# 1/16 scale off-road radio-controlled buggy, rolling chassis

**Who and why**
- For hobby drivers who want a rear-drive buggy ready built, but choose their own motor, radio and battery.
- Sold assembled, with body, wheels and steering servo. Middle price; 20,000 a year.

**Size and mass**
- Wheelbase 160 to 200 mm.
- At most 300 mm long, 195 mm wide and 105 mm high.
- At most 400 g as sold. The owner adds about 100 g.

**Driving**
- Ground clearance at least 10 mm at ride height.
- Wheel travel at least 12 mm at every corner.
- Each front wheel steers at least 20° both ways.
- The driven wheels may turn at different speeds in a bend.

**Abuse**
- Lands on its wheels from 0.3 m, again and again.
- Landing under power must not strip the gears; a knock on a front wheel must not damage the servo.
- Body and wing withstand a 20 N pull when the car is picked up.
- Used in dust, grit and wet grass, but not under water.

**Owner's parts that must fit**
- Motor: 20 mm diameter, 2 mm shaft, two M2 screws 16 mm apart.
- Pinion: 18 teeth, module 0.5, up to 9.5 mm long.
- Battery: 56 x 31 x 17 mm.
- Receiver: 5 V, three-pin servo plug at 2.54 mm pitch.

**Owner's work**
- Changes the battery without tools.
- Fits the motor with hand tools, without taking the drive apart.
- Sets camber, front toe and ride height.

---

## What a 0.3 m landing asks

The running car weighs 450 g, or 4.4 N. The fall brings 0.45 × 9.81 × 0.3 = 1.3 J. Stopped evenly over about 14.6 mm of wheel travel, that is some 90 N, or 23 N a wheel. I design for 30 N at each wheel, 120 N in all. Uneven landings remain for testing.

The other cases are a 20 N pull on body or wing, a spinning wheel that suddenly grips, and a kerb that knocks a front wheel across.

## Four choices that fix the layout

| Question | Chosen | Alternative | Why it loses |
|---|---|---|---|
| Backbone | 1.9 mm aluminium plate | flat glass-filled nylon plate | Equal stiffness needs about 4.4 mm, which leaves 10.6 mm of clearance instead of 13.1 |
| Wheel guidance | lower arm and upper camber link | hub fixed to a swinging arm | The rear wheel's middle is 56 mm from the pivot, so 12 mm of travel tilts it by about 12° |
| Absorbing a landing | spring and oil damper | spring alone | Springs soft enough to ride on store about 0.07 J of the 1.3 J |
| Final drive | idler between top shaft and differential | direct mesh | Axes 14.25 mm apart; the spur's 15.5 mm radius would run into the 3.3 mm radius drive cup |

The wheelbase is 180 mm. The battery lies across the middle of the plate, with the motor behind it and ahead of the rear axle. The servo stands behind the front suspension.

## A plate that carries everything

The nose rises at 22°, which also leans the king pins. A ramp lifts the tail, which then falls 6° to the rear. Inside bend radii are 5 mm.

With 120 N spread between the axles, the worst section is at the side-brace screws, 36.5 mm behind the front axle. The moment is 0.667 × 36.5 × 143.5 / 2 = 1,746 Nmm. Less two countersinks, 29.8 mm of width remains: 1,746 / (29.8 × 1.9² / 6) = 97 MPa, against a yield of about 240 MPa. Guards and braces are not counted. Nor are the notch at the countersinks and fatigue from repeated landings, which must be worked out before release.

An arched brace ties the plate to the gear case over the owner's motor. It also stops the battery and carries the rear body post.

## Keeping the wheels upright and the landing soft

Front arms are 53.5 mm between pivots, rear arms 42.1 mm. They swing from 4° below ride height to 13° above it in front and 17° behind. The front axis is tilted, so vertical travel there is 53.5 × (sin 13° + sin 4°) × cos 22° = 14.6 mm; behind it is about 15.3 mm.

Each spring has seven working turns of 0.7 mm wire on a 10.3 mm mean diameter: 79,000 × 0.7⁴ / (8 × 10.3³ × 7) = 0.31 N/mm. Threaded collars set ride height. In front, 30 N at the wheel becomes 30 × cos 22° × 53.5 / 24 / 0.92 = 67 N in the shock, taken as 68 N; the 0.92 is for its lean.

The dogbones have the same length and slope as the rear arms and lie 7 mm above their pivots, so they slide little in their cups.

## Letting go before something breaks

The 18-tooth pinion drives a 60-tooth spur, and 17 teeth drive 40 through the idler: 7.84 to 1 in all. Bevel gears inside the 40-tooth gear let the wheels differ in speed.

The spur is pinched between cork pads and steel plates by a 20 N spring. With friction of 0.3 it slips at 2 × 0.3 × 20 × 6.8 = 82 Nmm. With half the running weight on the rear tyres and full grip, they take 2.2 × 28 / 2.35 = 26 Nmm, so normal driving does not slip it.

In the steering, three nested spring rings join the servo's hub to its arm. They should give at about 45 Nmm, under a third of the servo's 160 Nmm; this is an estimate to test. Two bellcranks carry a drag link, and turnbuckles run from it to the wheels.

Lugs on the caster blocks end the lock. Standing out 2.85 mm, they would hold the outer wheel at about 19°, so they stand out 2.36 mm and the bellcranks turn 22.1° each way. That moves the drag link 10.5 × sin 22.1° = 3.95 mm across. The outer spindle then stands at 21.7° about its king pin, where the ends of its link are √(2.2² + 48.16² + 1.4²) = 48.2 mm apart, the link's length. The king pin leans 22°, so on the ground the wheel steers arctan(tan 21.7° × cos 22°) = 20.2°. The inner wheel reaches about 32°. At full bump and lock its link's axis passes (3.7 − 6.1 × 13.0 / 45.6) × cos 16° = 1.9 mm under the bulkhead's edge, and the neck takes 1.7 mm of that.

## Pieces and how 20,000 cars a year are made

| Family | Material | Process and what it asks |
|---|---|---|
| Chassis | aluminium 6061-T6 | pierced, countersunk, blanked, bent; one thickness, holes clear of bends |
| Motor plate, pin brace | aluminium 5052 | blanked; the motor plate is also drilled and tapped |
| Slipper plates; pads | 430 stainless; cork | pierced and blanked; die-cut |
| Arms, uprights, towers, gear case, moulded braces, guards, mounts, steering cranks and drag link | PA6-GF30 | moulded; draft, cored screw holes, side cores |
| Ball cups, shock eyes, bumper, wing washer | PA6 | moulded; cups strip off their cores |
| Spur, differential gear, shock bodies and small shock parts | acetal | moulded; shock threads cut afterwards |
| Idler | PA6 | moulded |
| Sun and spider gears | zinc | die-cast |
| Axles, outdrives | 42CrMo4 | cold-headed, finished, hardened |
| Top shaft, dogbones | 42CrMo4 | turned, finished, hardened |
| Idler shaft, cross pins | 42CrMo4 | cut from bright wire, knurled, hardened |
| King pins and front hinge pins; shock shafts | 23MnB4 steel; 304 stainless | cold-headed and hardened; cut from bright wire |
| Shock standoffs; bellcrank posts | C10C steel; brass | cold-headed; sawn from tube |
| Springs, body clips, saver rings | spring steel | coiled or bent |
| Shell, wing | polycarbonate | vacuum-formed, trimmed; drafted single skins |
| Wheels; tyres | ABS; natural rubber | moulded; tyres glued on over foam |
| Strap, cover plug | TPE | moulded |

Bought parts are the 9 g servo, ball bearings (two 4 × 7 × 2.5 mm at each wheel), ball studs, turnbuckles, O-rings, pins, clips, screws, nuts and a washer. Most M2 screws form their own thread in cored nylon holes.

## Order on the bench

1. Build the differential, close the gear case round the gears, then add motor plate, outdrives and slipper.
2. Fill the shocks; build links, servo and saver.
3. Screw guards and side braces to the plate, then build the front suspension and steering, bulkhead and servo.
4. Fit rear arms, gearbox, arched brace and rear tower. Trap the dogbones with the hubs.
5. Add rear shocks, strap, gear cover, front tower and front shocks.
6. Fit shell, clips, wing and wheels.

## Check against the brief

| Target | Verdict |
|---|---|
| Wheelbase | Met: 180 mm, within 160 to 200 mm |
| Length, width, height | Met: 263, 175 and 91.5 mm, against 300, 195 and 105 mm |
| Mass as sold | Not shown: I estimate 350 g against 400 g; the pieces' masses must be added up |
| Clearance | Met: 15 − 1.9 = 13.1 mm; 10 mm asked |
| Wheel travel | Met: 14.6 mm front, 15.3 mm rear; 12 mm asked |
| Steering 20° each wheel | Inner met, about 32°; outer 20.2° as drawn, not shown with tolerances |
| Different wheel speeds | Met: bevel differential |
| 0.3 m landings | To be tested |
| Gears and servo protected | To be tested: slipper and saver settings; the teeth's stress at the slip torque must be worked out first |
| 20 N pull on body and wing | To be tested |
| Dust and wet grass | To be tested; gears are greased, not sealed |
| Motor and pinion | Met: axes 19.5 mm apart; screw holes 16 mm apart; 11.2 mm of depth for the 9.5 mm pinion |
| Battery | Met: 31.7 × 56.5 mm of room for its 31 × 56 mm; the strap stretches over its 17 mm |
| Receiver | Met: 5 V servo, three-pin plug at 2.54 mm pitch |
| Battery without tools | Met: two clips and a stretched strap |
| Motor with hand tools | Met: the gear cover comes off with two screws |
| Camber, toe, ride height | Met: turnbuckles and collars |
| Middle price | Not costed; parts and assembly must be priced |

Trade-offs, some still open:
- The front wheel bearings are only 3.4 mm apart between centres, so a side force at the tread loads each 28 / 3.4 = 8.2 times as hard. Open: check this against their static rating, and space them wider if it fails.
- The differential has no case of its own, and only the dogbones keep the outdrives in.
- Turnbuckles hold by thread friction, in necks with only 0.75 mm of nylon round the thread at the flats. Shock shafts hold by jamming in their eyes. The nylon's stress and creep at both are still to be worked out.
- The motor holes are round, with 0.3 mm of play each way to set the mesh.
- The rear wheel nut clamps through a plastic hex.
- Cutting the shock threads after moulding adds an operation.
- The outer wheel has only 0.2° of lock to spare, which 0.1 to 0.2 mm more lug would use up, and the inner steering link 0.2 mm of room under the bulkhead at full bump and lock. Neither is settled: tolerances and joint play must be added up, then the lugs, the bulkhead's edge or the link's neck cut back to suit.

design.py (build123d, millimetres) builds the pieces and their assembly, and ends with product, the parts list, where each made piece names the folder of its shop programs. Its other words: bodies: what moves as one, the first standing still; joins: how the copies of a body hold; joints: a tree, each at 0 in the pose drawn; stops: copies that meet at the end of a range; loops: pins that close a linkage; couples: gears, screws, belts and cables; rolls: how it runs on the floor; springs: their two ends; cables: drawn only; order: each copy with the way it comes from, and how far; show: about six seconds of the product at work; along: threaded on before the wire is fixed; yearly: how many are made in a year; spec: the ratings, loads, sizes and flows of such a product. Part 1 of 3:

FILE: design.py
"""1/16 scale two-wheel-drive buggy: a rolling chassis with its steering servo, sold without motor, radio or battery."""
import math
from collections import namedtuple

from build123d import *


# The car faces -x; side 1 is its right (+y), side -1 its left.
WHEELBASE, TYRE_R, KICK_UP, ANTI_SQUAT = 180, 28, 22, 6
DRAFT, BEVEL, SIDES = 1, 0.4, (1, -1)
PILOT, BUCKLE_PILOT, CLEAR = 1.7, 2.1, 2.2  # cored holes in which M2 screws and studs, and M2.5 turnbuckles, form their own thread
X, Y, Z, FORE, LEFT, DOWN = (1, 0, 0), (0, 1, 0), (0, 0, 1), (-1, 0, 0), (0, -1, 0), (0, 0, -1)

# Front end, in the frame of the kicked-up nose; x and z count from the front of the inner hinge pins
KING = Vector(11.5, 67.5, 6)  # king pin axis at axle height
NOSE = Pos(0, 0, TYRE_R) * Rot(0, KICK_UP, 0) * Pos(-KING.X, 0, -KING.Z)
NOSE_TOP, BUMPER_T, BLOCK_TOP, PAD_TOP = -4.2, 1.2, 2.5, 4
FRONT_PIN, FRONT_ARM, ARM_T, EAR_R = Vector(0, 10.5, 0), 53.5, 4, 2.5
CASTER_PIN, CASTER_HALF, CASTER_BARREL = FRONT_PIN + (KING.X, FRONT_ARM, 0) - KING, 8.5, 5.2
CAMBER_STUD, CASTER_STUD, SPINDLE_STUD = Vector(4, 14, 8.7), Vector(-4, -7.5, 5.2), Vector(10, -6, 2.2)
NOSE_SCREW, SET_SCREW = Vector(8, 3.5, NOSE_TOP), Vector(8, FRONT_PIN.Y, PAD_TOP)
POST, CRANK, POST_D, POST_WALL = Vector(14.5, 7, BLOCK_TOP), 10.5, 3.5, 0.7  # bellcranks
DRAG_TOP, SPIGOT_D, SPIGOT_H, CRANK_PLAY = 6.8, 3.4, 2.9, 0.1  # at this height the steering links keep the toe through the whole travel
DRAG_PIN, DRAG_STUD, SERVO_STUD = Vector(POST.X + CRANK, POST.Y, DRAG_TOP), Vector(26, 13.5, DRAG_TOP), Vector(31.5, -7.5, DRAG_TOP)
DECK, DECK_T = 12.3, 2  # bulkhead
BRACE_SCREW = Vector(42.5, 14.6, DECK + DECK_T)
FRONT_TOWER, TOWER_T, STANDOFF = 19.5, 3.5, 5.7
FRONT_TOWER_SCREWS, FRONT_SHOCK_HOLES = [(12.5, 22.5), (13, 17.3)], [(18.3, 37.8), (21.4, 39.6)]
FRONT_SHOCK_ON_ARM, SPINDLE_SEATS, LOCK_LUG, SERVO_SWING = 24, (3.8, 7.2), 2.36, (-35, 34)

# Micro servo of the 9 g class, and the saver on its spline; z runs forward from the face of the mounts
SERVO, SERVO_SCREWS, SERVO_EAR, SERVO_TOP, SPLINE_D, SPLINE_H, SPLINE_TEETH = Vector(44, 5.3, 30), 27.8, 2.5, 10.8, 3.9, 3, 20
SAVER, SAVER_R, SAVER_LIP, SAVER_BARREL, SAVER_LUG, SAVER_SPIGOT, HORN = SERVO_TOP + 0.2, 5, 0.8, 3.1, 4.4, 4, 7
RING_T, RING_W, RING_PRELOADS = 0.25, 6, (22, 25, 28)  # degrees of three nested rings: they give at 45 Nmm, under a third of the servo's torque
SAVER_RIM = SAVER_R + len(RING_PRELOADS) * RING_T + 0.3

# Rear end, in the frame of the tail; x and z count from the axle
TAIL = Pos(WHEELBASE, 0, TYRE_R) * Rot(0, ANTI_SQUAT, 0)
TAIL_TOP, BAR_T, BAR_MID, BAR_SCREW = -10.9, 2, 2, Vector(12, 3.6, 0)  # pivot bars
REAR_PIN, HUB, HUB_PIN, HUB_BARREL = Vector(0, 16, -3.5), Vector(0, 58, 0), Vector(0, 0, -7), 4.9
REAR_ARM, REAR_ARM_HALF, TOE_IN = HUB + HUB_PIN - REAR_PIN, 6.6, 2
REAR_SLOPE = math.degrees(math.atan2(REAR_ARM.Z, REAR_ARM.Y))
HUB_STUD, TOWER_STUD, HUB_SEATS = Vector(0, 1, 8.2), Vector(5.7, 17, 11.7), (5.3, 14.5)
REAR_TOWER, REAR_SHOCK_HOLES, REAR_SHOCK_ON_ARM = -1.6, [(22.5, 36), (26, 38.2)], 28
CASE_TOWER_SCREWS, STAY_SCREWS = [(7.6, 18.2), (2.5, 26)], [(7, 23.5), (7, 28)]

# Gear train, module 0.5, 60 : 18 and 40 : 17
MODULE, BACKLASH, TOP_TEETH, IDLER_TEETH, DIFF_TEETH, SPUR_TEETH, PINION_TEETH = 0.5, 0.1, 17, 20, 40, 60, 18
BEVEL_MODULE, SUN_TEETH, SPIDER_TEETH, GEAR_RISE, GEAR_FACE = 0.6, 20, 10, 4.5, (0.6, 5.4)
DIFF = Vector(0, 0, REAR_PIN.Z - HUB_PIN.Z)
IDLER = DIFF + Vector(-MODULE * (DIFF_TEETH + IDLER_TEETH) / 2, 0, 0).rotate(Axis.Y, GEAR_RISE)
TOP = IDLER + Vector(-MODULE * (IDLER_TEETH + TOP_TEETH) / 2, 0, 0).rotate(Axis.Y, GEAR_RISE)
MESH = Vector(FORE).rotate(Axis.Y, -30)
MOTOR = TOP + MESH * MODULE * (SPUR_TEETH + PINION_TEETH) / 2
CASE_ROOM, CASE_HALF, CASE_BOSS, CASE_SEAT, MOTOR_T, END_PLAY = 5.8, 7.3, 9.6, 8.3, 2.66, 0.15
CASE_FACE, GEAR_END = CASE_BOSS + MOTOR_T, CASE_ROOM - END_PLAY
CASE_SCREWS, CASE_PEGS, PEG_D = [Vector(-32.2, 0, 9.8), Vector(-21, 0, -3.4), Vector(14, 0, 3.5)], [Vector(-23, 0, 13.2), Vector(14, 0, -2)], 2
COVER_SCREWS, COVER_R, LOBE_R, COVER_EAR, COVER_FOOT = [Vector(-14.2, 0, 21.4), Vector(-55.3, 0, -2.5)], 17, 11.5, 2.4, 2.4
SLIPPER, DISC_T, PAD_T, SPUR_WEB, DISC_D, PAD_AF, PAD_BORE = CASE_FACE + 0.4, 1.52, 0.5, 1.5, 18, 19, 8
SLIPPER_SPRING, SLIPPER_COIL, SLIPPER_WIRE, SLIPPER_PRELOAD = 4.4, 5.8, 0.7, 2.2  # 20 N: it slips at about three times the torque that the tyres take
SPRING_SEAT = SLIPPER + 2 * (DISC_T + PAD_T) + SPUR_WEB
SLIPPER_NUT, COVER_TOP, PLUG_HOLE = SPRING_SEAT + SLIPPER_SPRING + 0.5, 27.3, 8.8  # a 5 mm nut driver or socket goes through to the nut
PINION_TOP = 24.5  # the cover clears the hub of the owner's pinion
JOURNAL, FLATS, PIN_D, SLOT, SLOT_END, RUN_OUT = 3.98, 3, 1.5, 1.6, 1.7, 1.1
CUP_D, CUP_BORE, CUP_LIP, CUP_FLOOR, BONE_BALL, BONE_D = 6.6, 4.5, 3, 2.4, 4.4, 2.5
BONE = (HUB - DIFF - (0, REAR_PIN.Y, 0)).length
BEARING, DIFF_BEARING, SEAT_GRIP = (4, 7, 2.5), (6, 10, 3), 0.04  # MR74 and MR106: bore, outside, width

# Wheels: 8 mm hex, M3 nut
WHEEL_SEAT, WHEEL_FACE, WHEEL_WEB, HEX_AF, AXLE_TIP, DRIVE_PIN = 81, 3.5, 1.5, 8, 6.3, 18.6
RIM_R, BEAD_R, BEAD_W, FRONT_RIM, REAR_RIM, TREAD, RIBS = 20.2, 19.2, 2.5, 16, 24.5, 1, 8
PINS_ROUND, PIN_ROWS, ZIGZAGS, SHOULDER_FALL = 48, 9, 24, 14  # treads of one repeating pin, bar and vee

# Ball joints, pivots and shocks
BALL_D, STUD_H, STUD_HEX, STUD_THREAD, STUD_LUG, NECK_D = 4, 3.8, 1, 4, 4.4, 2.2
ROD_END, CRANKED_END, CRANKED_BY, TURNBUCKLE, BUCKLE_AF, BUCKLE_PLAIN, SERVO_CUP, CUP_SCREW = 17, 19, 2.5, 23, 3.5, 2.5, 6.3, 6
KING_EAR, KING_D, KING_THREAD, KING_TIP, KING_HEAD = 3.5, 2.5, 3.2, 4.5, (4.2, 1.5, 1.5)  # its head is drawn tight on the ear, and its plain tip is the pivot
EAR_PLAY, HINGE_PIN, HINGE_GROOVE, PIVOT_D, PIN_BORE, PIN_SEAT = 0.15, 20.5, (1.65, 0.9), 2, 2.1, 2.05
FRONT_SHOCK, REAR_SHOCK, SHOCK_D, SHOCK_BORE, SHAFT_D, SHAFT_BORE = 24, 27, 9, 5.8, 2, 2.15
COLLAR, COLLAR_T, COLLAR_THREAD, CARTRIDGE_IN, CARTRIDGE_FLANGE = 7.5, 2.8, 5.5, 5, 2.3
SEAL_NECK, SEAL_BORE, SEAL_GROOVE = 5.5, 7.1, 1.4  # the cartridge's O-ring is squeezed by a fifth
SEAL_LEAD, LEAD_SLOPE = 0.6, math.tan(math.radians(20))  # the lead-in for that ring
SEAL_TOP, MOUTH_D, MOUTH, MOUTH_THREAD = CARTRIDGE_IN + 1.5, 6.5, CARTRIDGE_IN + 1.6, CARTRIDGE_IN + 0.75
EYE, EYE_STEM, EYE_THREAD, SHAFT_THREAD, CUP_T, PISTON_T, CLIP_T, PIVOT_BALL = 7.5, 8.5, 4, 4.8, 1.2, 1.5, 0.4, 4.4
SPRING_D, SPRING_WIRE, SPRING_COILS, FRONT_PRELOAD, REAR_PRELOAD = 11, 0.7, 7, 4.5, 5.5  # with 100 g of motor, radio and battery the car rides as drawn
DROOP, FRONT_BUMP, REAR_BUMP = 4, 13, 17  # degrees of the arms from ride height

# Chassis plate and what stands on it
PLATE_T, FLOOR, BEND_R, JOGGLE, JOGGLE_X, NECK_Y, TAIL_Y = 1.9, 15, 5, 22, 152, 20, 12
EDGE = [(14, 11), (24, 15), (60, 27.6), (100, 35.5), (128, 34.1)]
GUARD, GUARD_W, GUARD_H, GUARD_SCREWS = (43, 124), 7, 7, (47, 82, 97, 113)
SERVO_MOUNT, BRACE_FOOT, ARCH_FOOT = Vector(SERVO.X + 8, SERVO_SCREWS / 2, FLOOR), Vector(36.5, BRACE_SCREW.Y, FLOOR), Vector(123, 6.5, FLOOR)
PACK, STRAP_X, STRAP_STRETCH = Vector(31, 56, 17), 105, 2.5  # a two-cell pack lies across, between the guards' stops and the arched brace
BAY_FRONT, BAY_HALF = STRAP_X - PACK.X / 2 - 0.5, PACK.Y / 2 + 0.3

# Shell and wing
SKIN, HEM, SHELL_ENDS, FRONT_POST, REAR_POST, POST_HOLE = 0.8, 15, (-11, 179), Vector(7, 0, 37.8), Vector(144.5, 0, 47.8), 3.7
CAB_Y, CAB_Z, CAB_LEAN = 17.2, 57, 0.3
SHELL_ROWS = [  # x, hem y, skirt z, shoulder, foot and head of the cab's side (z alone: on its plane), roof edge, crown z, groove
    (-14, 14, 24, (12.3, 26.5), (11, 28.2), (9.5, 29.4), (7.5, 30.2), 30.4, 0),
    (2, 14, 30, (12.3, 34), (11, 35.7), (9.5, 37), (7.5, 37.7), 37.8, 0),
    (15, 14, 30, (12.3, 34), (11, 35.7), (9.5, 37), (7.5, 37.7), 37.8, 0),
    (24, 18, 34.5, (16.2, 40), (14.7, 41.1), (13, 41.7), (11, 42), 42.2, 0),
    (50, 27.4, 35, (25, 40.8), 40.5, 43.3, (16.3, 44.2), 44.4, 0.5),
    (60, 30.6, 35, (27.3, 40.8), 39.5, 49.8, (16, 51.8), 52.3, 0.5),
    (68.5, 32.5, 34.2, (28, 39.3), 39, 55.3, (15.8, 57.3), 57.8, 0.5),
    (83, 35.3, 32.5, (29, 36.7), 38.3, 56.3, (15.8, 58.3), 58.7, 0.5),
    (92.5, 37.2, 31.5, (30.7, 35.3), 35.5, 56, (15.8, 58), 58.4, 0.5),
    (99.5, 38.5, 25.3, (32, 34.3), 34.5, 55.6, (15.8, 57.6), 58, 0.5),
    (119.5, 37.5, 29.5, (28.7, 39.3), 38.5, 54, (15.8, 56), 56.4, 0.5),
    (134.5, 36.8, 32.6, (27, 43), 44.5, 47, (17.5, 48.1), 48.2, 0),
    (146, 36.2, 35, (26, 45.8), (21, 48.3), (18.5, 49.3), (15, 50), 50.2, 0),
    (165, 35.2, 38.3, (23, 49), (19, 50.2), (16.5, 51.3), (13, 52), 52.2, 0),
    (182, 27, 42, (16.5, 51.5), (15, 52.3), (13.4, 52.7), (10, 53), 53.1, 0)]
SHELL_TRIM = [(SHELL_ENDS[0], 3.2), (3.5, 7.5), (24, 7, 5), (24, 45), (155.5, 45), (155.5, 32.6, 5), (SHELL_ENDS[1], 18)]
WINDOWS = [[(52, 41.4), (104.8, 40.3), (110.3, 52), (69.3, 53.2)], [(108.8, 40.3), (118.3, 40.3), (123.3, 47.5), (114.3, 52)]]
WING_FRONT, WING_FLOOR, WING_TOP, WING_HALF, GURNEY, WING_SCREW = 188.3, 62.3, 91.5, 56.8, (230.3, 80), Vector(205.5, 7, 0)
WING_PLATE, WING_CHAMFER, WING_SWEEP = (44, 52, 191), (201.3, 85.8), 330
WING_NOTCH = [(48, GURNEY[1], 6), (WING_HALF - 3.5, GURNEY[1] + 6, 8), (WING_HALF - 3, WING_TOP + 2)]
CLIP_WIRE, CLIP_RISE, CLIP_TIP, CLIP_PATH = 0.8, 0.65, 7.5, [(13.1,), (-210, 1.4), (2.5,), (75, 1), (-82, 2.15), (77, 1), (3,)]
CLIP_PRELOAD = 2  # degrees: its eye is closed further than it sits, so that the hump presses on the post

Bore = namedtuple("Bore", "at along d depth tap", defaults=[False])  # the threads for king pins and shock parts are cut
PITCH = {2: 0.4, 2.5: 0.45, 3: 0.5, 7: 0.5, 9: 0.5}


def sided(point, side):
    x, y, z = point
    return Vector(x, side * y, z)


def place(frame, at, up=Z, x=None):
    return frame * Plane(at, x_dir=x, z_dir=up).location


def spot(frame, at=(0, 0, 0)):
    return (frame * Pos(at)).position


def way(frame, along):
    return spot(frame, along) - frame.position


def toward(start, end, up):
    """A frame whose x runs from start to end."""
    return Plane(start, x_dir=end - start, z_dir=(end - start).cross(up).cross(end - start)).location


def both_sides(half):
    """An outline from its half at y >= 0."""
    return [(x, -y, *r) for x, y, *r in half if y] + half[::-1]


def across(half):
    """An outline from its half at x >= 0."""
    return half + [(-x, y, *r) for x, y, *r in half[::-1] if x]


def edge_y(x):
    (x0, y0), (x1, y1) = next(pair for pair in zip(EDGE, EDGE[1:]) if x <= pair[1][0])
    return y0 + (y1 - y0) * (x - x0) / (x1 - x0)


def outline(points, corner=0):
    """A polygon; a third number at a point is its radius."""
    with BuildSketch() as sketch:
        Polygon(*[p[:2] for p in points], align=None)
        for x, y, *r in points:
            if radius := (r or [corner])[0]:
                fillet(sketch.vertices().sort_by_distance((x, y, 0))[0], radius)
    return sketch.sketch


def belt(circles):
    """The outline that lies taut, anticlockwise, round circles (x, y, r); it passes those of negative r on their other side."""
    pairs = list(zip(circles, circles[1:] + circles[:1]))
    turns = [math.atan2(v - y, u - x) - math.acos((r - s) / math.hypot(u - x, v - y)) for (x, y, r), (u, v, s) in pairs]
    on = lambda circle, turn: (circle[0] + circle[2] * math.cos(turn), circle[1] + circle[2] * math.sin(turn))
    with BuildSketch() as sketch:
        with BuildLine():
            for (a, b), before, turn in zip(pairs, turns[-1:] + turns, turns):
                ThreePointArc(on(a, before), on(a, before + (turn - before) % math.copysign(math.tau, a[2]) / 2), on(a, turn))
                Line(on(a, turn), on(b, turn))
        make_face()
    return sketch.sketch


def disc(d, x=0, y=0):
    return Pos(x, y) * Face(Wire.make_circle(d / 2))


def block(x0, x1, y0, y1, corner=0):
    return outline([(x0, y0), (x1, y0), (x1, y1), (x0, y1)], corner)


def hexagon(flats):
    return outline([tuple(Vector(flats / 3**0.5, 0).rotate(Axis.Z, 60 * k))[:2] for k in range(6)])


def double_d(d, flats):
    return disc(d) & block(-flats / 2, flats / 2, -d, d)


def tapered(sketch, height, draft):
    solid = Solid.extrude(sketch.face(), (0, 0, height))
    return solid.draft([f for f in solid.faces() if abs(f.normal_at().Z) < 0.5], Plane.XY, draft) if draft else solid


def pad(sketch, start, end, plane=Plane.XY, draft=DRAFT, mode=Mode.ADD):
    """Extrudes a sketch from start to end over a plane; it narrows toward the end by the draft."""
    solid = tapered(sketch, abs(end - start), draft)
    add(plane.location * Pos(0, 0, start) * (solid if end > start else solid.mirror(Plane.XY)), mode=mode)


def slab(sketch, half, plane=Plane.XY, draft=DRAFT):
    """Extrudes a sketch both ways from the parting plane."""
    for end in (half, -half):
        pad(sketch, 0, end, plane, draft)


def pocket(sketch, start, end, plane=Plane.XY, draft=DRAFT):
    pad(sketch, start, end, plane, draft, Mode.SUBTRACT)


def spin(profile, mode=Mode.ADD):
    """Revolves a profile of (r, z) about z."""
    add(revolve(Plane.XZ.location * outline(profile), Axis.Z, mode=Mode.PRIVATE), mode=mode)


def rod(at, along, d, length, mode=Mode.ADD):
    add(Solid.make_cylinder(d / 2, length, Plane(at, z_dir=along)), mode=mode)


def drill(bores):
    for at, along, d, depth, tap in bores:
        rod(Vector(at) - Vector(along) * 0.1, along, d, depth + 0.1, Mode.SUBTRACT)
        if tap:
            rod(at, along, d - PITCH[d], depth + 2 * PITCH[d], Mode.SUBTRACT)


def flank(teeth, module, radius, backlash):
    """Half the angle of an involute tooth of 20 degrees at a radius."""
    involute = lambda angle: math.tan(angle) - angle
    base = teeth * module / 2 * math.cos(math.radians(20))
    return (math.pi / 2 - backlash / module) / teeth + involute(math.radians(20)) - involute(math.acos(min(base / radius, 1)))


def spur_teeth(teeth, backlash=BACKLASH / 2):
    pitch = teeth * MODULE / 2
    root, tip = pitch - 1.25 * MODULE, pitch + MODULE
    foot = max(root, pitch * math.cos(math.radians(20)))
    at = lambda k, r, side: Vector(r, 0).rotate(Axis.Z, 360 * k / teeth + side * math.degrees(flank(teeth, MODULE, r, backlash)))
    with BuildSketch() as sketch:
        with BuildLine():
            for k in range(teeth):
                for side in SIDES:
                    ThreePointArc(at(k, foot, side), at(k, pitch, side), at(k, tip, side))
                    if foot > root:
                        Line(at(k, root, side), at(k, foot, side))
                Line(at(k, tip, -1), at(k, tip, 1))
                Line(at(k, root, 1), at(k + 1, root, -1))
        make_face()
    return sketch.sketch


def bevel_teeth(teeth, mate, near, far):
    """Straight bevel teeth that run to an apex at the origin, between two heights."""
    cone = math.atan2(teeth, mate)
    virtual, length = teeth / math.cos(cone), BEVEL_MODULE * math.hypot(teeth, mate) / 2
    steps, points = [-1.15, -0.4, 0.2, 0.85], []
    for k in range(teeth):
        for side, step in [(-1, s) for s in steps] + [(1, s) for s in steps[::-1]]:
            slope = math.tan(cone + math.atan(step * BEVEL_MODULE / length))
            half = flank(virtual, BEVEL_MODULE, (virtual / 2 + step) * BEVEL_MODULE, 0.7 * BACKLASH) / math.cos(cone)
            points.append(Vector(slope, 0, 1).rotate(Axis.Z, 360 * k / teeth + side * math.degrees(half)))
    return Solid.make_loft([Wire.make_polygon([p * z for p in points]) for z in (near, far)], ruled=True)


# ---- Chassis

def chassis_line():
    """The top face of the plate seen from the side: nose, floor, joggle and tail."""
    meet = lambda a, b: Axis(*a).intersect(Axis(*b))
    nose, floor = (spot(NOSE, (4.2, 0, NOSE_TOP)), way(NOSE, X)), ((0, 0, FLOOR), X)
    ramp, tail = ((JOGGLE_X, 0, FLOOR), Vector(X).rotate(Axis.Y, -JOGGLE)), (spot(TAIL, (19, 0, TAIL_TOP)), way(TAIL, X))
    return [nose[0], meet(nose, floor), Vector(ramp[0]), meet(ramp, tail), tail[0]]


CHASSIS_PLAN = both_sides([(-25, EDGE[0][1]), (*EDGE[0], 4), *[(*p, 20) for p in EDGE[1:-1]], (*EDGE[-1], 6), (146, NECK_Y, 8), (172, NECK_Y, 6), (184, TAIL_Y, 6), (210, TAIL_Y)])
GUARD_SPOTS = [Vector(x, edge_y(x) - 4, FLOOR) for x in GUARD_SCREWS]
BAR_SPOTS = [Vector(BAR_MID + end * BAR_SCREW.X, BAR_SCREW.Y, TAIL_TOP) for end in SIDES]
UNDER = lambda frame, spots: [place(frame, sided(p, s) - (0, 0, PLATE_T), DOWN) for s in SIDES for p in spots]
FLOOR_SCREWS = UNDER(Pos(), GUARD_SPOTS) + [p for at in (SERVO_MOUNT, BRACE_FOOT, ARCH_FOOT) for p in UNDER(Pos(), [at])]
NOSE_SCREWS, TAIL_SCREWS = UNDER(NOSE, [NOSE_SCREW]), UNDER(TAIL, BAR_SPOTS)
SINK_D = 4.5


def countersink(places):
    with Locations(places):
        CounterSinkHole(CLEAR / 2, SINK_D / 2, 3, 90)

def make_chassis():
    line = chassis_line()
    ups = [(b - a).normalized().cross(Vector(Y)) for a, b in zip(line, line[1:])]
    under = [p - (a + b) * PLATE_T / (1 + a.dot(b)) for p, a, b in zip(line, ups[:1] + ups, ups + ups[-1:])]
    radii = [0, BEND_R, BEND_R, BEND_R + PLATE_T, 0]
    side = [(p.X, p.Z, r) for p, r in zip(line, radii)] + [(p.X, p.Z, r and 2 * BEND_R + PLATE_T - r) for p, r in zip(under, radii)][::-1]
    with BuildPart() as part:
        pad(outline(side), -40, 40, Plane.XZ, 0)
        pad(outline(CHASSIS_PLAN), 0, 40, draft=0, mode=Mode.INTERSECT)
        countersink(FLOOR_SCREWS + NOSE_SCREWS + TAIL_SCREWS)
    return part.part


HOOK = Vector(STRAP_X, edge_y(STRAP_X) - 3.2, FLOOR + GUARD_H)
STRAP_T = 1.5

def make_side_guard(side=1):
    xs = [GUARD[0], *[x for x, _ in EDGE if GUARD[0] < x < GUARD[1]], GUARD[1]]
    band = lambda width: outline([(x, edge_y(x)) for x in xs] + [(x, max(edge_y(x) - width, SERVO_MOUNT.Y + 2.7)) for x in xs[::-1]])
    with BuildPart() as part:
        pad(band(GUARD_W) - block(BAY_FRONT - 1, GUARD[1] + 1, 0, BAY_HALF), FLOOR, FLOOR + 3)
        pad(band(1.5), FLOOR, FLOOR + GUARD_H)
        pad(block(BAY_FRONT - 2.5, BAY_FRONT, BAY_HALF - 7, edge_y(BAY_FRONT) - 1, 0.5), FLOOR, FLOOR + GUARD_H)  # front stop of the pack
        for k, x in enumerate(range(59, 77, 6)):
            base, tip = (GUARD_W - 1.2, 1.9) if k % 2 else (1.9, GUARD_W - 1.2)
            pocket(outline([(u, edge_y(u) - v) for u, v in ((x - 3.8, base), (x + 3.8, base), (x, tip))], 0.5), FLOOR, FLOOR + 3, draft=0)
        for at in (*GUARD_SPOTS, HOOK):
            pad(belt([(at.X, at.Y, 2.6), *[(x, edge_y(x) - 0.9, 0.5) for x in (at.X + 2.1, at.X - 2.1)]]), FLOOR, FLOOR + GUARD_H)
        drill([Bore(at, Z, PILOT, GUARD_H) for at in GUARD_SPOTS] + [Bore((HOOK.X, HOOK.Y, FLOOR), Z, 2.6, GUARD_H - 2)])
        hook = [(-1.2, 0), (1.2, 0), (1.2, STRAP_T), (2.2, STRAP_T), (2.2, STRAP_T + 0.6), (1, STRAP_T + 1.4), (-1.2, STRAP_T + 1.4)]
        slab(outline(hook), 1.3, Plane(HOOK, x_dir=Y, z_dir=X), 0)
    return part.part if side > 0 else part.part.mirror(Plane.XZ)


def make_strap():  # as moulded: it is stretched over the middle of the pack
    top = PACK.Z - GUARD_H - STRAP_STRETCH
    arch = [(HOOK.Y + 3.2, 0, 0), (BAY_HALF, 0, 2), (BAY_HALF, top, 1)]
    back = [(BAY_HALF + STRAP_T, top + STRAP_T, 2.5), (BAY_HALF + STRAP_T, STRAP_T, 0.5), (HOOK.Y + 3.2, STRAP_T, 0)]
    with BuildPart() as part:
        slab(outline(across(arch[::-1] + back[::-1])), 4, Plane.YZ, 0)
        for window in STRAP_WINDOWS:
            pocket(block(*window), -1, 20, draft=0)
    return part.part


STRAP_WINDOWS = [(-1.3, 1.3, -20, 20), *[(-1.3, 1.3, s * HOOK.Y - 1.2, s * HOOK.Y + 1.2) for s in SIDES]]
SERVO_BORES = [Bore((0, 0, 0), Z, PILOT, 6.8), Bore((SERVO.X - SERVO_MOUNT.X, 0, SERVO.Z - FLOOR), X, PILOT, 6.2)]


def make_servo_mount():
    face, top = SERVO.X - SERVO_MOUNT.X, SERVO.Z - FLOOR + 2.6
    with BuildPart() as part:
        slab(outline([(face, 0), (2.5, 0), (2.5, 7.8, 1), (face + 7, top, 1), (face, top, 0.5)]), 2.2, Plane.XZ)
        drill(SERVO_BORES)
    return part.part


BRACE_TOP = Pos(-BRACE_FOOT) * NOSE * Pos(BRACE_SCREW)
BRACE_BORES = [Bore((0, 0, 0), Z, PILOT, 6.8), Bore(BRACE_TOP.position, way(BRACE_TOP, DOWN), PILOT, 6.8)]


def make_side_brace(bores=BRACE_BORES):
    a, b = (spot(BRACE_TOP, (x, 0, 0)) for x in (2.4, -2.4))
    with BuildPart() as part:
        slab(outline([(b.X - b.Z * math.tan(math.radians(KICK_UP)), 0), (2.5, 0), (2.5, 7.8, 1.5), (a.X, 7.8), (a.X, a.Z), (b.X, b.Z)]), 2.2, Plane.XZ)
        drill(bores)
    return part.part


def body_post(at):
    """The post that stands through the shell at a place of its top face."""
    r = POST_HOLE / 2 - 0.15
    with Locations(at):
        spin([(0, -2 * SKIN), (r, -2 * SKIN), (r, 3, 1.4), (0, 3)])


CLIP_BORE = lambda post: Bore(spot(post, (-2, 0, CLIP_RISE)), way(post, X), 1, 4)
ARCH_EYE, ARCH_HALF = spot(TAIL, CASE_SCREWS[0]), 2.2
ARCH_BORES = [CLIP_BORE(Pos(REAR_POST)), Bore(ARCH_EYE + (0, -3, 0), Y, CLEAR, 6), *[Bore(sided(ARCH_FOOT, s), Z, PILOT, 6.8) for s in SIDES]]


def make_arched_brace(bores=ARCH_BORES):
    x, seat = ARCH_FOOT.X, REAR_POST.Z - SKIN
    with BuildPart() as part:
        slab(outline([(x - 2.2, FLOOR), (x + 2.2, FLOOR), (x + 2.2, 39.2, 8), (ARCH_EYE.X, 39.2), (ARCH_EYE.X, 43.2), (REAR_POST.X + 2.8, 43.2),
                      (REAR_POST.X + 2.8, seat), (REAR_POST.X - 2.8, seat), (REAR_POST.X - 4, 43.6), (x - 2.2, 43.6, 12.4)]), ARCH_HALF, Plane.XZ)
        slab(disc(4.6, ARCH_EYE.X, ARCH_EYE.Z), ARCH_HALF, Plane.XZ)
        slab(block(x - 2.3, x + 2.3, FLOOR, FLOOR + 7.8), ARCH_FOOT.Y + 2.5, Plane.XZ, 0.5)
        body_post(REAR_POST)
        drill(bores)
    return part.part


# ---- Front end

NOSE_HOLES = lambda d, z, depth: [Bore((NOSE_SCREW.X, s * NOSE_SCREW.Y, z), Z, d, depth) for s in SIDES]
BUMPER_BORES = NOSE_HOLES(CLEAR, NOSE_TOP, BUMPER_T)


def make_bumper(bores=BUMPER_BORES):
    top = NOSE_TOP + BUMPER_T
    with BuildPart() as part:
        slab(outline([(-2.1, 3.4, 0.5), (-2.1, -1, 1.5), (3, NOSE_TOP, 1.5), (16.8, NOSE_TOP), (16.8, top), (3.3, top), (-0.6, -0.4), (-0.6, 3.4, 0.5)]), 7.3, Plane.XZ, 0.5)
        drill(bores)
    return part.part


PIN_BRACE = (-0.5, 0.91)  # front face and thickness
BRACE_OUTLINE = belt(across([(6.6, -1.5, -1.2), (FRONT_PIN.Y, 0, EAR_R)]))


def make_pin_brace():
    with BuildPart() as part:
        pad(BRACE_OUTLINE, 0, PIN_BRACE[1], draft=0)
        drill([Bore((s * FRONT_PIN.Y, 0, 0), Z, PIN_BORE, 1) for s in SIDES])
    return part.part


PIVOT_BLOCK = (3.45, 16.85)
PIVOT_BORES = [bore for s in SIDES for bore in (Bore((PIVOT_BLOCK[0], s * FRONT_PIN.Y, 0), X, PIN_SEAT, 13.5), Bore(sided(SET_SCREW, s), DOWN, PILOT, PAD_TOP - 0.5),
                                                Bore(sided(POST, s), DOWN, PILOT, 5.5))] + NOSE_HOLES(CLEAR, NOSE_TOP, 9)


def make_pivot_block():
    base, (front, back) = NOSE_TOP + BUMPER_T, PIVOT_BLOCK
    with BuildPart() as part:
        for end in (base, BLOCK_TOP):
            pad(block(front, back, -FRONT_PIN.Y, FRONT_PIN.Y), 0, end, draft=0)
        for s in SIDES:
            rod((front, s * FRONT_PIN.Y, 0), X, 2 * BLOCK_TOP, back - front)
        pad(block(NOSE_SCREW.X - 2.2, NOSE_SCREW.X + 2.2, -12.4, 12.4, 2), 0, PAD_TOP)
        pocket(block(NOSE_SCREW.X + 2.6, back - 1.3, -4.4, 4.4, 0.8), BLOCK_TOP, base + 1.5)
        drill(PIVOT_BORES)
    return part.part


CAMBER_BORES = [Bore(sided(at, s), DOWN, PILOT, CAMBER_STUD.Z - PAD_TOP) for at in (CAMBER_STUD, (NOSE_SCREW.X, NOSE_SCREW.Y, CAMBER_STUD.Z)) for s in SIDES]


def make_camber_block():
    half = [(NOSE_SCREW.X, 5.5, 2.3), (SET_SCREW.X, SET_SCREW.Y, -1.5), (CAMBER_STUD.X, CAMBER_STUD.Y, 2.6), (1.6, 6, -3)]  # it leaves the set screws free
    with BuildPart() as part:
        pad(belt(both_sides(half[::-1])), PAD_TOP, CAMBER_STUD.Z)
        drill(CAMBER_BORES)
    return part.part


BODY_POST = NOSE.inverse() * Pos(FRONT_POST)
BULKHEAD_BORES = [CLIP_BORE(BODY_POST)] + [bore for s in SIDES for bore in (
    *[Bore(sided(at, s), Z, CLEAR, DECK_T) for at in ((POST.X, POST.Y, DECK), BRACE_SCREW)],
    *[Bore((FRONT_TOWER + TOWER_T, s * y, z), X, PILOT, 5) for y, z in FRONT_TOWER_SCREWS])]


def make_bulkhead(bores=BULKHEAD_BORES):  # it steps up over the steering links
    back, (x, y, step), waist = FRONT_TOWER + TOWER_T, BRACE_SCREW, POST.Y + 2.5
    with BuildPart() as part:
        pad(outline(both_sides([(11.8, waist, 2.5), (back - 0.7, waist)])), step, DECK)
        pad(outline(both_sides([(FRONT_TOWER, waist), (back, waist), (back, 15.4), (35, 15.4, 10), (x + 2.6, y + 3, 2), (x + 2.6, y - 2.6, 2), (back + 7, y - 2.6, 3)])), step, step + DECK_T)
        for s in SIDES:
            pad(block(back, back + 4.5, s * 12.7 - 2.4, s * 12.7 + 2.4), step, 24.8, draft=0.5)
        seat = spot(BODY_POST, (0, 0, -SKIN))
        rod(seat, way(BODY_POST, DOWN), 5, (seat.Z - DECK - DECK_T / 2) / math.cos(math.radians(KICK_UP)))
        body_post(BODY_POST)
        drill(bores)
    return part.part


def tower(part, circles, window, front, holes):
    """A V-shaped shock tower from the right half of its outline, with a window in each horn and bevelled edges."""
    plane = Plane.YZ.offset(front + TOWER_T / 2)
    slab(belt(across(circles)), TOWER_T / 2, plane)
    for s in SIDES:
        pocket(outline([(s * y, z) for y, z in window], 0.7), -TOWER_T, TOWER_T, plane, 0)
    chamfer([edge for face in part.faces().filter_by(Axis.X) for edge in face.edges()], BEVEL)
    drill([Bore((front, s * y, z), X, CLEAR, TOWER_T) for s in SIDES for y, z in holes])


def make_front_tower():
    foot = DECK + DECK_T + 0.5
    with BuildPart() as part:
        tower(part, [(0, 22.6, -3), (7.8, 20, -2), (10.3, foot, 0.5), (15.4, foot, 0.5), (21, 24.5, -6), (19.4, 33.8, -1.5), (*FRONT_SHOCK_HOLES[1], 2.9), (0, 36.3, -3)],
              [(15.4, 36.8), (10.3, 26.6), (1.6, 28.8)], FRONT_TOWER, FRONT_SHOCK_HOLES + FRONT_TOWER_SCREWS)
    return part.part


def fork(tip, half):
    """The threads for two king pins in the ears at the tip of an arm."""
    return [Bore(spot(tip, (s * (half + KING_EAR), 0, 0)), way(tip, (-s, 0, 0)), KING_D, KING_EAR - EAR_PLAY, True) for s in SIDES]


def wishbone(part, plan, windows, barrels, bores):
    slab(outline(plan), ARM_T / 2)
    chamfer([edge for face in part.faces().filter_by(Axis.Z) for edge in face.edges()], BEVEL)
    for pin, x0, x1 in barrels:
        rod(spot(pin, (x0, 0, 0)), way(pin, X), 2 * EAR_R, x1 - x0)
    for window in windows:
        pocket(outline(window, 0.7), -ARM_T, ARM_T, draft=0)
    drill(bores)


FRONT_EYE = Vector(FRONT_TOWER - STANDOFF, FRONT_SHOCK_ON_ARM, 0)
FRONT_ARM_BORES = [Bore((0.5, 0, 0), X, PIN_BORE, 3), Bore((20, 0, 0), FORE, PIN_BORE, 3), Bore((20, FRONT_EYE.Y, 0), FORE, CLEAR, 5),
                   Bore(FRONT_EYE, FORE, PILOT, 8.5), *fork(Pos(KING.X, FRONT_ARM), CASTER_BARREL)]


def make_front_arm(bores=FRONT_ARM_BORES):
    a, b, c, d = (KING.X + s * (CASTER_BARREL + t) for s, t in ((-1, KING_EAR), (-1, EAR_PLAY), (1, EAR_PLAY), (1, KING_EAR)))
    e, f, x, y = PIVOT_BLOCK[0] - EAR_PLAY, PIVOT_BLOCK[1] + EAR_PLAY, FRONT_EYE.X, FRONT_EYE.Y
    with BuildPart() as part:
        wishbone(part, [(0.5, 0), (e, 0), (e, 3.6, 1), (f, 3.6, 1), (f, 0), (20, 0), (20, 30, 20), (d, 32, 10), (d, FRONT_ARM), (c, FRONT_ARM), (c, FRONT_ARM - 4.5, 1.5),
                  (b, FRONT_ARM - 4.5, 1.5), (b, FRONT_ARM), (a, FRONT_ARM), (a + 1.6, 44, 6), (a + 1.6, 30, 3), (0.5, 24, 3)],
                 [[(3, 6), (15, 6), (3, 18.5)], [(17.6, 6), (17.6, 17.5), (6.5, 17.5)], [(6.8, 30.5), (15.5, 30.5), (6.8, 43)], [(17.3, 31.5), (17.3, 46.8), (6.8, 46.8)]],
                 [(Pos(), 0.5, e), (Pos(), f, 20), (Pos(0, FRONT_ARM), a, b), (Pos(0, FRONT_ARM), c, d)], bores)
        pocket(block(x - PIVOT_BALL / 2, x + PIVOT_BALL / 2, y - 4.8, y + 4.3, 0.7), -ARM_T, ARM_T, draft=0)
    return part.part


def caster_bores(side):
    return [Bore(sided(CASTER_STUD, side), DOWN, PILOT, STUD_LUG), *[Bore((0, 0, s * CASTER_HALF), (0, 0, -s), PIN_BORE, KING_TIP + 0.3) for s in SIDES],
            Bore(sided(CASTER_PIN, side) - (CASTER_BARREL, 0, 0), X, PIN_BORE, 2 * CASTER_BARREL)]


def make_caster_block(side=1):
    h, y, z = CASTER_HALF, CASTER_STUD.Y, CASTER_STUD.Z
    with BuildPart() as part:
        slab(outline([(side * u, *v) for u, *v in [(2.4, h), (-2.6, h, 1), (-4.4, z), (y, z), (y, z - STUD_LUG), (-5.9, -3), (-5.9, -h, 2.2), (2.4, -h), (2.4, -2.8), (0.7, -2.8, 0.8), (0.7, 2.8, 0.8), (2.4, 2.8)]]), 2.2, Plane.YZ)
        for end, top in ((CASTER_STUD.X - 2.5, z), (LOCK_LUG, z - 2)):  # behind, the lug stops the steering arm, and passes under its ball cup
            pad(block(side * y - 2.7, side * y + 2.7, z - STUD_LUG, top, 0.6), 0, end, Plane.YZ, 0.5)
        for end in (CASTER_BARREL, -CASTER_BARREL):
            pad(disc(4.6, side * CASTER_PIN.Y, CASTER_PIN.Z), 0, end, Plane.YZ)
        drill(caster_bores(side))
    return part.part


def seats(inner, outer):
    """Two wheel bearing seats along y, with a shoulder between them."""
    _, d, w = BEARING
    return [Bore((0, inner, 0), Y, d - SEAT_GRIP, w), Bore((0, outer + w, 0), LEFT, d - SEAT_GRIP, w), Bore((0, outer + w, 0), LEFT, d - 0.9, outer - inner + w)]


SPINDLE_BORES = [*seats(*SPINDLE_SEATS), Bore(SPINDLE_STUD, DOWN, PILOT, STUD_LUG), *fork(Rot(0, 90, 0), CASTER_HALF)]


def make_spindle(bores=SPINDLE_BORES):
    wall, gap, top = SPINDLE_SEATS[0], CASTER_HALF + EAR_PLAY, CASTER_HALF + KING_EAR
    with BuildPart() as part:
        slab(belt([(0, 0, 2.8), (2.2, wall + 2, 1), (-2.2, wall + 2, 1)]), top)
        pocket(block(-4, 4, -4, wall), -gap, gap, draft=0)
        rod((0, wall, 0), Y, 10, SPINDLE_SEATS[1] + BEARING[2] - wall)
        slab(belt([(SPINDLE_STUD.X, SPINDLE_STUD.Y, 2.6), (6.6, 5.2, 1.8), (4.6, 7, 1.4), (3.2, 2.2, -1.8)]), SPINDLE_STUD.Z)
        drill(bores)
    return part.part


CRANK_ARM = DRAG_TOP + SPIGOT_H / 2 - POST.Z


def make_bellcrank():
    with BuildPart() as part:
        slab(belt([(0, 0, 3.1), (CRANK, 0, 2.9)]), SPIGOT_H / 2 - CRANK_PLAY, Plane.XY.offset(CRANK_ARM))
        for end in (CRANK_PLAY, DECK - POST.Z - CRANK_PLAY):
            pad(disc(6), CRANK_ARM, end)
        drill([Bore((x, 0, 0), Z, d + 0.15, 10) for x, d in ((0, POST_D), (CRANK, SPIGOT_D))])
    return part.part


def make_crank_post():
    return make_ring(POST_D - 2 * POST_WALL, POST_D, DECK - POST.Z)


def make_drag_link():  # the bellcranks turn on its spigots
    pins, studs = [sided(DRAG_PIN, s) for s in SIDES], [sided(DRAG_STUD, s) for s in SIDES]
    with BuildPart() as part:
        slab(belt([(at.X, at.Y, 2.6) for at in (studs[0], *pins, studs[1], SERVO_STUD)] + [(SERVO_STUD.X, 0, -3.5)]), STUD_LUG / 2, Plane.XY.offset(DRAG_TOP - STUD_LUG / 2))
        for at in pins:
            rod(at, Z, SPIGOT_D, SPIGOT_H)
        drill([Bore(at - (0, 0, STUD_LUG), Z, PILOT, STUD_LUG + SPIGOT_H) for at in (*pins, *studs, SERVO_STUD)])
    return part.part


SAVER_SPLIT = SAVER + SAVER_LIP + SAVER_BARREL + CRANK_PLAY
HORN_FACE = SAVER_SPLIT + STUD_LUG
SERVO_AT = place(Pos(), SERVO, FORE, DOWN)
RINGS_AT = SERVO_AT * Pos(0, 0, SAVER_SPLIT - CRANK_PLAY / 2)
SERVO_STUDS = [NOSE * Pos(SERVO_STUD), SERVO_AT * Pos(HORN, 0, HORN_FACE)]
SERVO_BALLS = [spot(stud, (0, 0, STUD_H)) for stud in SERVO_STUDS]
SERVO_LINK = (SERVO_BALLS[1] - SERVO_BALLS[0]).length


def spline(d):
    return outline([tuple(Vector(d / 2 - 0.2 * (k % 2), 0).rotate(Axis.Z, 180 * k / SPLINE_TEETH))[:2] for k in range(2 * SPLINE_TEETH)])


def make_saver_hub():  # its lug and the arm's lie side by side in the gap of the rings
    barrel = disc(2 * SAVER_R - 0.2) + block(0, SAVER_R + 0.8, -SAVER_LUG / 2, SAVER_LUG / 2)
    with BuildPart() as part:
        pad(disc(2 * SAVER_RIM), SAVER + SAVER_LIP, SAVER)
        pad(barrel, SAVER + SAVER_LIP, SAVER_SPLIT - CRANK_PLAY, draft=0.5)
        rod((0, 0, SAVER), Z, SAVER_SPIGOT, HORN_FACE + CRANK_PLAY - SAVER)
        pocket(spline(SPLINE_D + 0.05), SAVER, SERVO_TOP + SPLINE_H, draft=0)
        drill([Bore((0, 0, SAVER), Z, CLEAR, 10)])
    return part.part


def make_saver_arm():
    lever, lip = belt([(0, 0, SAVER_LUG / 2), (HORN, 0, SAVER_LUG / 2)]), SAVER_SPLIT + SAVER_BARREL
    with BuildPart() as part:
        pad(disc(2 * SAVER_R - 0.2) + lever, lip, SAVER_SPLIT, draft=0.5)
        pad(disc(2 * SAVER_RIM) + lever, lip, HORN_FACE)
        drill([Bore((x, 0, SAVER_SPLIT), Z, d, STUD_LUG) for x, d in ((0, SAVER_SPIGOT + 0.15), (HORN, PILOT))])
    return part.part


def ring_arc(layer):
    """The mean radius of a saver ring, counted from the inside, and half the angle of its gap."""
    inner = SAVER_R + layer * RING_T
    return inner + RING_T / 2, math.degrees(math.asin(SAVER_LUG / 2 / inner))


def make_saver_ring(layer=0):  # a knock on the wheels spreads the rings, and spares the servo's gears
    r, gap = ring_arc(layer)
    with BuildPart() as part:
        with BuildSketch(Plane.XZ.rotated((0, 0, gap))):
            with Locations((r, 0)):
                Rectangle(RING_T, RING_W)
        revolve(axis=Axis.Z, revolution_arc=360 - 2 * gap)
    return part.part

# ---- Rear end

BAR_BORES = [Bore((REAR_ARM_HALF + 0.2, s * REAR_PIN.Y, REAR_PIN.Z), X, PIN_SEAT, 2.5) for s in SIDES] + [Bore(sided(BAR_SCREW, s) + (0, 0, TAIL_TOP), Z, CLEAR, BAR_T) for s in SIDES]


def make_pivot_bar(bores=BAR_BORES):
    face, y = REAR_ARM_HALF + 0.2, REAR_PIN.Y
    with BuildPart() as part:
        pad(outline(both_sides([(face, y + 2.4), (face + 3.5, y + 2.4), (BAR_SCREW.X + 2.6, 7, 2)])), TAIL_TOP, TAIL_TOP + BAR_T)
        for s in SIDES:
            pad(block(face, face + 3.5, s * y - 2.4, s * y + 2.4), TAIL_TOP, REAR_PIN.Z + 2.3, draft=0.5)
            pad(block(face + 0.2, face + 3.3, s * (CASE_HALF + 0.15), s * y), TAIL_TOP, REAR_PIN.Z, draft=0.5)  # web, up to the gear case
        drill(bores)
    return part.part

REAR_EYE = Vector(REAR_TOWER - STANDOFF, REAR_SHOCK_ON_ARM, 0)
ARM_TIP = Pos(0, REAR_ARM.length) * Rot(0, 0, TOE_IN)
REAR_ARM_BORES = [Bore((BAR_MID - REAR_ARM_HALF, 0, 0), X, PIN_BORE, 2 * REAR_ARM_HALF), Bore(REAR_EYE, X, PILOT, 8.5), *fork(ARM_TIP, HUB_BARREL)]


def make_rear_arm(bores=REAR_ARM_BORES):
    a, b = BAR_MID - REAR_ARM_HALF, BAR_MID + REAR_ARM_HALF
    c, d, face = HUB_BARREL + EAR_PLAY, HUB_BARREL + KING_EAR, REAR_EYE.X + PIVOT_BALL / 2
    e, f = c + 0.1, d - 0.1
    ears = [(*tuple(spot(ARM_TIP, (x, y, 0)))[:2], r) for x, y, r in ((f, -12, 0), (f, 0, 0), (e, 0, 0), (e, -4.5, 1.5), (-e, -4.5, 1.5), (-e, 0, 0), (-f, 0, 0), (-f, -5, 2))]
    with BuildPart() as part:
        wishbone(part, [(a, 0), (b, 0), (b, 4), *ears, (face, 33, 2), (face, 23), (a, 20)],
                 [[(-2.6, 4), (5, 4), (-2.6, 14.5)], [(6.3, 6), (6.3, 23.5), (-2.4, 17.6)], [(-2.8, 19.6), (5.5, 25.6), (-2.8, 25.6)], [(-2.8, 30.4), (5.8, 30.4), (5.8, 35.4), (-2.8, 35.4)]],
                 [(Pos(), a, b), (ARM_TIP, -d, -c), (ARM_TIP, c, d)], bores)
    return part.part


HUB_BORES = [*seats(*HUB_SEATS), Bore(HUB_STUD, DOWN, PILOT, STUD_LUG), Bore(HUB_PIN - (HUB_BARREL, 0, 0), X, PIN_BORE, 2 * HUB_BARREL)]


def make_rear_hub():
    face, top, z = HUB_SEATS[0], HUB_STUD.Z, HUB_PIN.Z
    with BuildPart() as part:
        slab(outline([(-1.8, top, 0.6), (-1.8, top - STUD_LUG, 0.6), (face, top - STUD_LUG), (face, z + 2.6), (-2.4, z + 2.6, 2), (-2.4, z - 2.4, 2), (5, z - 1.6, 3), (11, -3), (11, 3), (6, top, 3)]), 2.3, Plane.YZ)
        for end in (HUB_BARREL, -HUB_BARREL):
            pad(disc(4.5, 0, z), 0, end, Plane.YZ)
        rod((0, face, 0), Y, 10, HUB_SEATS[1] + BEARING[2] - face)
        drill(HUB_BORES)
    return part.part


TOWER_BORES = [Bore(sided(TOWER_STUD, s), DOWN, PILOT, STUD_LUG) for s in SIDES]


def make_rear_tower():
    x, y, z = TOWER_STUD
    with BuildPart() as part:
        tower(part, [(6.7, 15.2, -1), (y - 2.2, z - 3.8, 0.6), (y + 2.2, z - 3.8, 0.6), (24, 21, -7), (24, 31.5, -2), (*REAR_SHOCK_HOLES[1], 2.9), (0, 36.2, -3)],
              [(18.5, 34), (10.5, 31.2), (10.5, 20.5), (13, 22.5)], REAR_TOWER, REAR_SHOCK_HOLES + CASE_TOWER_SCREWS + STAY_SCREWS)
        for s in SIDES:
            pad(block(s * y - 2.6, s * y + 2.6, z - STUD_LUG, z, 0.5), REAR_TOWER + TOWER_T / 2, x + 2.6, Plane.YZ, 0.5)
        drill(TOWER_BORES)
    return part.part


STAY_BACK = lambda z: spot(TAIL, (REAR_TOWER + TOWER_T, 0, z))
STAY_BORES = [Bore((WING_SCREW.X, 0, WING_FLOOR - SKIN), DOWN, PILOT, 5.6), *[Bore(STAY_BACK(z), way(TAIL, X), PILOT, 5.2) for _, z in STAY_SCREWS]]


def make_wing_stay(bores=STAY_BORES):
    low, high, top, x = STAY_BACK(21.2), STAY_BACK(33), WING_FLOOR - SKIN, WING_SCREW.X
    with BuildPart() as part:
        slab(outline([(low.X, low.Z), (low.X + 6.5, low.Z - 0.6, 2), (x + 3, top - 6.5, 2), (x + 8, top - 2, 1), (x + 8, top), (high.X + 2, top), (high.X, high.Z)]), 2.2, Plane.XZ)
        pocket(outline([(low.X + 7.5, low.Z + 2), (x - 3, top - 5.2), (x - 3, top - 2), (low.X + 7.5, top - 2)], 1), -3, 3, Plane.XZ, 0)
        drill(bores)
    return part.part


# ---- Gearbox and drive

def case_bores(side):
    split_face = [Bore(at, (0, side, 0), d, CASE_BOSS) for at, d in zip(CASE_SCREWS, (CLEAR, CLEAR, PILOT if side > 0 else CLEAR))]
    feet = [Bore(sided(at, side) + (0, 0, BAR_T), Z, PILOT, 4.7) for at in BAR_SPOTS]
    return [*split_face, *feet, *[Bore((REAR_TOWER + TOWER_T, side * y, z), X, PILOT, 5) for y, z in CASE_TOWER_SCREWS]]


def make_gear_case(side=1):  # two tapered pegs of the left half push into the right one and line it up
    plane, foot, back = Plane.XZ, TAIL_TOP + BAR_T, REAR_TOWER + TOWER_T
    out = lambda y: -side * y
    rooms = [(DIFF, 22, DIFF_BEARING), (IDLER, 12, BEARING), (TOP, 10.4, BEARING)]
    a, b, c = CASE_SCREWS
    walls = [disc(d + 2.7, at.X, at.Z) for at, d, _ in rooms] + [belt([(at.X, at.Z, 2.4), (to.X, to.Z, 2.4)]) for at, to in ((a, TOP), (b, IDLER), (c, DIFF), (CASE_PEGS[0], TOP))]
    walls += [block(at.X - 2.3, at.X + 2.3, foot, DIFF.Z - 1) for at in BAR_SPOTS]
    with BuildPart() as part:
        for wall, width in [(wall, CASE_HALF) for wall in walls] + [(block(back, back + 6, 12, z + 2.4), y + 2.2) for y, z in CASE_TOWER_SCREWS]:
            pad(wall, out(ARCH_HALF), 0, plane, 0)
            pad(wall, out(ARCH_HALF), out(width), plane)
        for at, _, bearing in rooms:
            pad(disc(bearing[1] + 2.8, at.X, at.Z), out(CASE_HALF), out(CASE_BOSS), plane)
        for at in (a, b):
            pad(disc(4.5, at.X, at.Z), out(CASE_HALF), out(CASE_BOSS if side > 0 else CASE_SEAT), plane)
        pocket(block(a.X - 4, a.X + 2.4, a.Z - 4, a.Z + 4), 0, out(ARCH_HALF), plane, 0)
        for at, d, (_, outer, width) in rooms:
            pocket(disc(d, at.X, at.Z), 0, out(CASE_ROOM), plane)
            through = at is DIFF or (at is TOP and side > 0)
            drill([Bore(at, (0, side, 0), outer - SEAT_GRIP, CASE_ROOM + width), Bore(at, (0, side, 0), outer - 1.2, CASE_BOSS if through else CASE_ROOM + width + 0.3)])
        drill(case_bores(side))
        for at in CASE_PEGS:
            if side > 0:
                drill([Bore(at, Y, PEG_D + 0.05, PEG_D + 0.2)])
            else:
                pad(disc(PEG_D, at.X, at.Z), 0, -PEG_D, plane, 2)
    return part.part


PLATE_CIRCLES = [(at.X, at.Z, r) for at, r in ((TOP, COVER_R), (COVER_SCREWS[1], COVER_EAR), (MOTOR, LOBE_R), (TOP, COVER_R), (COVER_SCREWS[0], COVER_EAR))]
MOTOR_HOLES = [(TOP, 6), (MOTOR, 7)]
MOTOR_SCREWS = [MOTOR + MESH.cross(Vector(Y)) * s * 8 for s in SIDES]  # 20 mm motor: M2 screws 16 apart, with play to set the mesh
PLATE_BORES = [Bore(at + (0, CASE_BOSS, 0), Y, d, MOTOR_T, tap) for d, tap, spots in ((2, True, CASE_SCREWS[:2] + COVER_SCREWS), (2.6, False, MOTOR_SCREWS)) for at in spots]


def make_motor_plate():
    with BuildPart() as part:
        pad(belt(PLATE_CIRCLES), -CASE_BOSS, -CASE_FACE, Plane.XZ, 0)
        drill([Bore(at + (0, CASE_BOSS, 0), Y, d, MOTOR_T) for at, d in MOTOR_HOLES] + PLATE_BORES)
    return part.part


def make_gear_cover():
    face, wall = CASE_FACE, 1
    tub = lambda inset: belt([(TOP.X, TOP.Z, COVER_R - inset), (MOTOR.X, MOTOR.Z, LOBE_R - inset)])
    with BuildPart() as part:
        for ear, at in zip(COVER_SCREWS, (TOP, MOTOR)):
            pad(belt([(ear.X, ear.Z, COVER_EAR), (at.X, at.Z, 8)]), -face, -face - COVER_FOOT, Plane.XZ)
        for inset, mode in ((0, Mode.ADD), (wall, Mode.SUBTRACT)):
            pad(tub(inset), -face, -20 + inset, Plane.XZ, mode=mode)
            pad(disc(13.5 - 2 * inset, MOTOR.X, MOTOR.Z), -face, -PINION_TOP + inset, Plane.XZ, mode=mode)
            pad(disc(PLUG_HOLE + 3.6 - 2 * inset, TOP.X, TOP.Z), -face - 6, -COVER_TOP + inset, Plane.XZ, mode=mode)
        drill([Bore(TOP, Y, PLUG_HOLE, COVER_TOP), *[Bore(at + (0, face, 0), Y, CLEAR, COVER_FOOT) for at in COVER_SCREWS]])
    return part.part


def make_cover_plug():  # hollow round the slipper nut
    neck = PLUG_HOLE / 2 - 0.05
    hollow, rim = neck - 0.95, neck + 1.15
    with BuildPart() as part:
        spin([(0, 0), (hollow, 0), (hollow, -2), (neck - 0.15, -2), (neck + 0.4, -1.4), (neck + 0.4, -1.1), (neck, -1.1), (neck, 0), (rim, 0), (rim, 0.9, 0.4), (0, 0.9)])
    return part.part


def tip_thread(d, start, end, rolled=True):
    """The profile of a threaded tip, with its run-out or relief and its chamfer."""
    root = d / 2 - (0.325 if rolled else 0.7) * PITCH[d]
    return [(root, start), (root, start + RUN_OUT), (d / 2, start + RUN_OUT), (d / 2, end - 0.25), (d / 2 - 0.25, end), (0, end)]
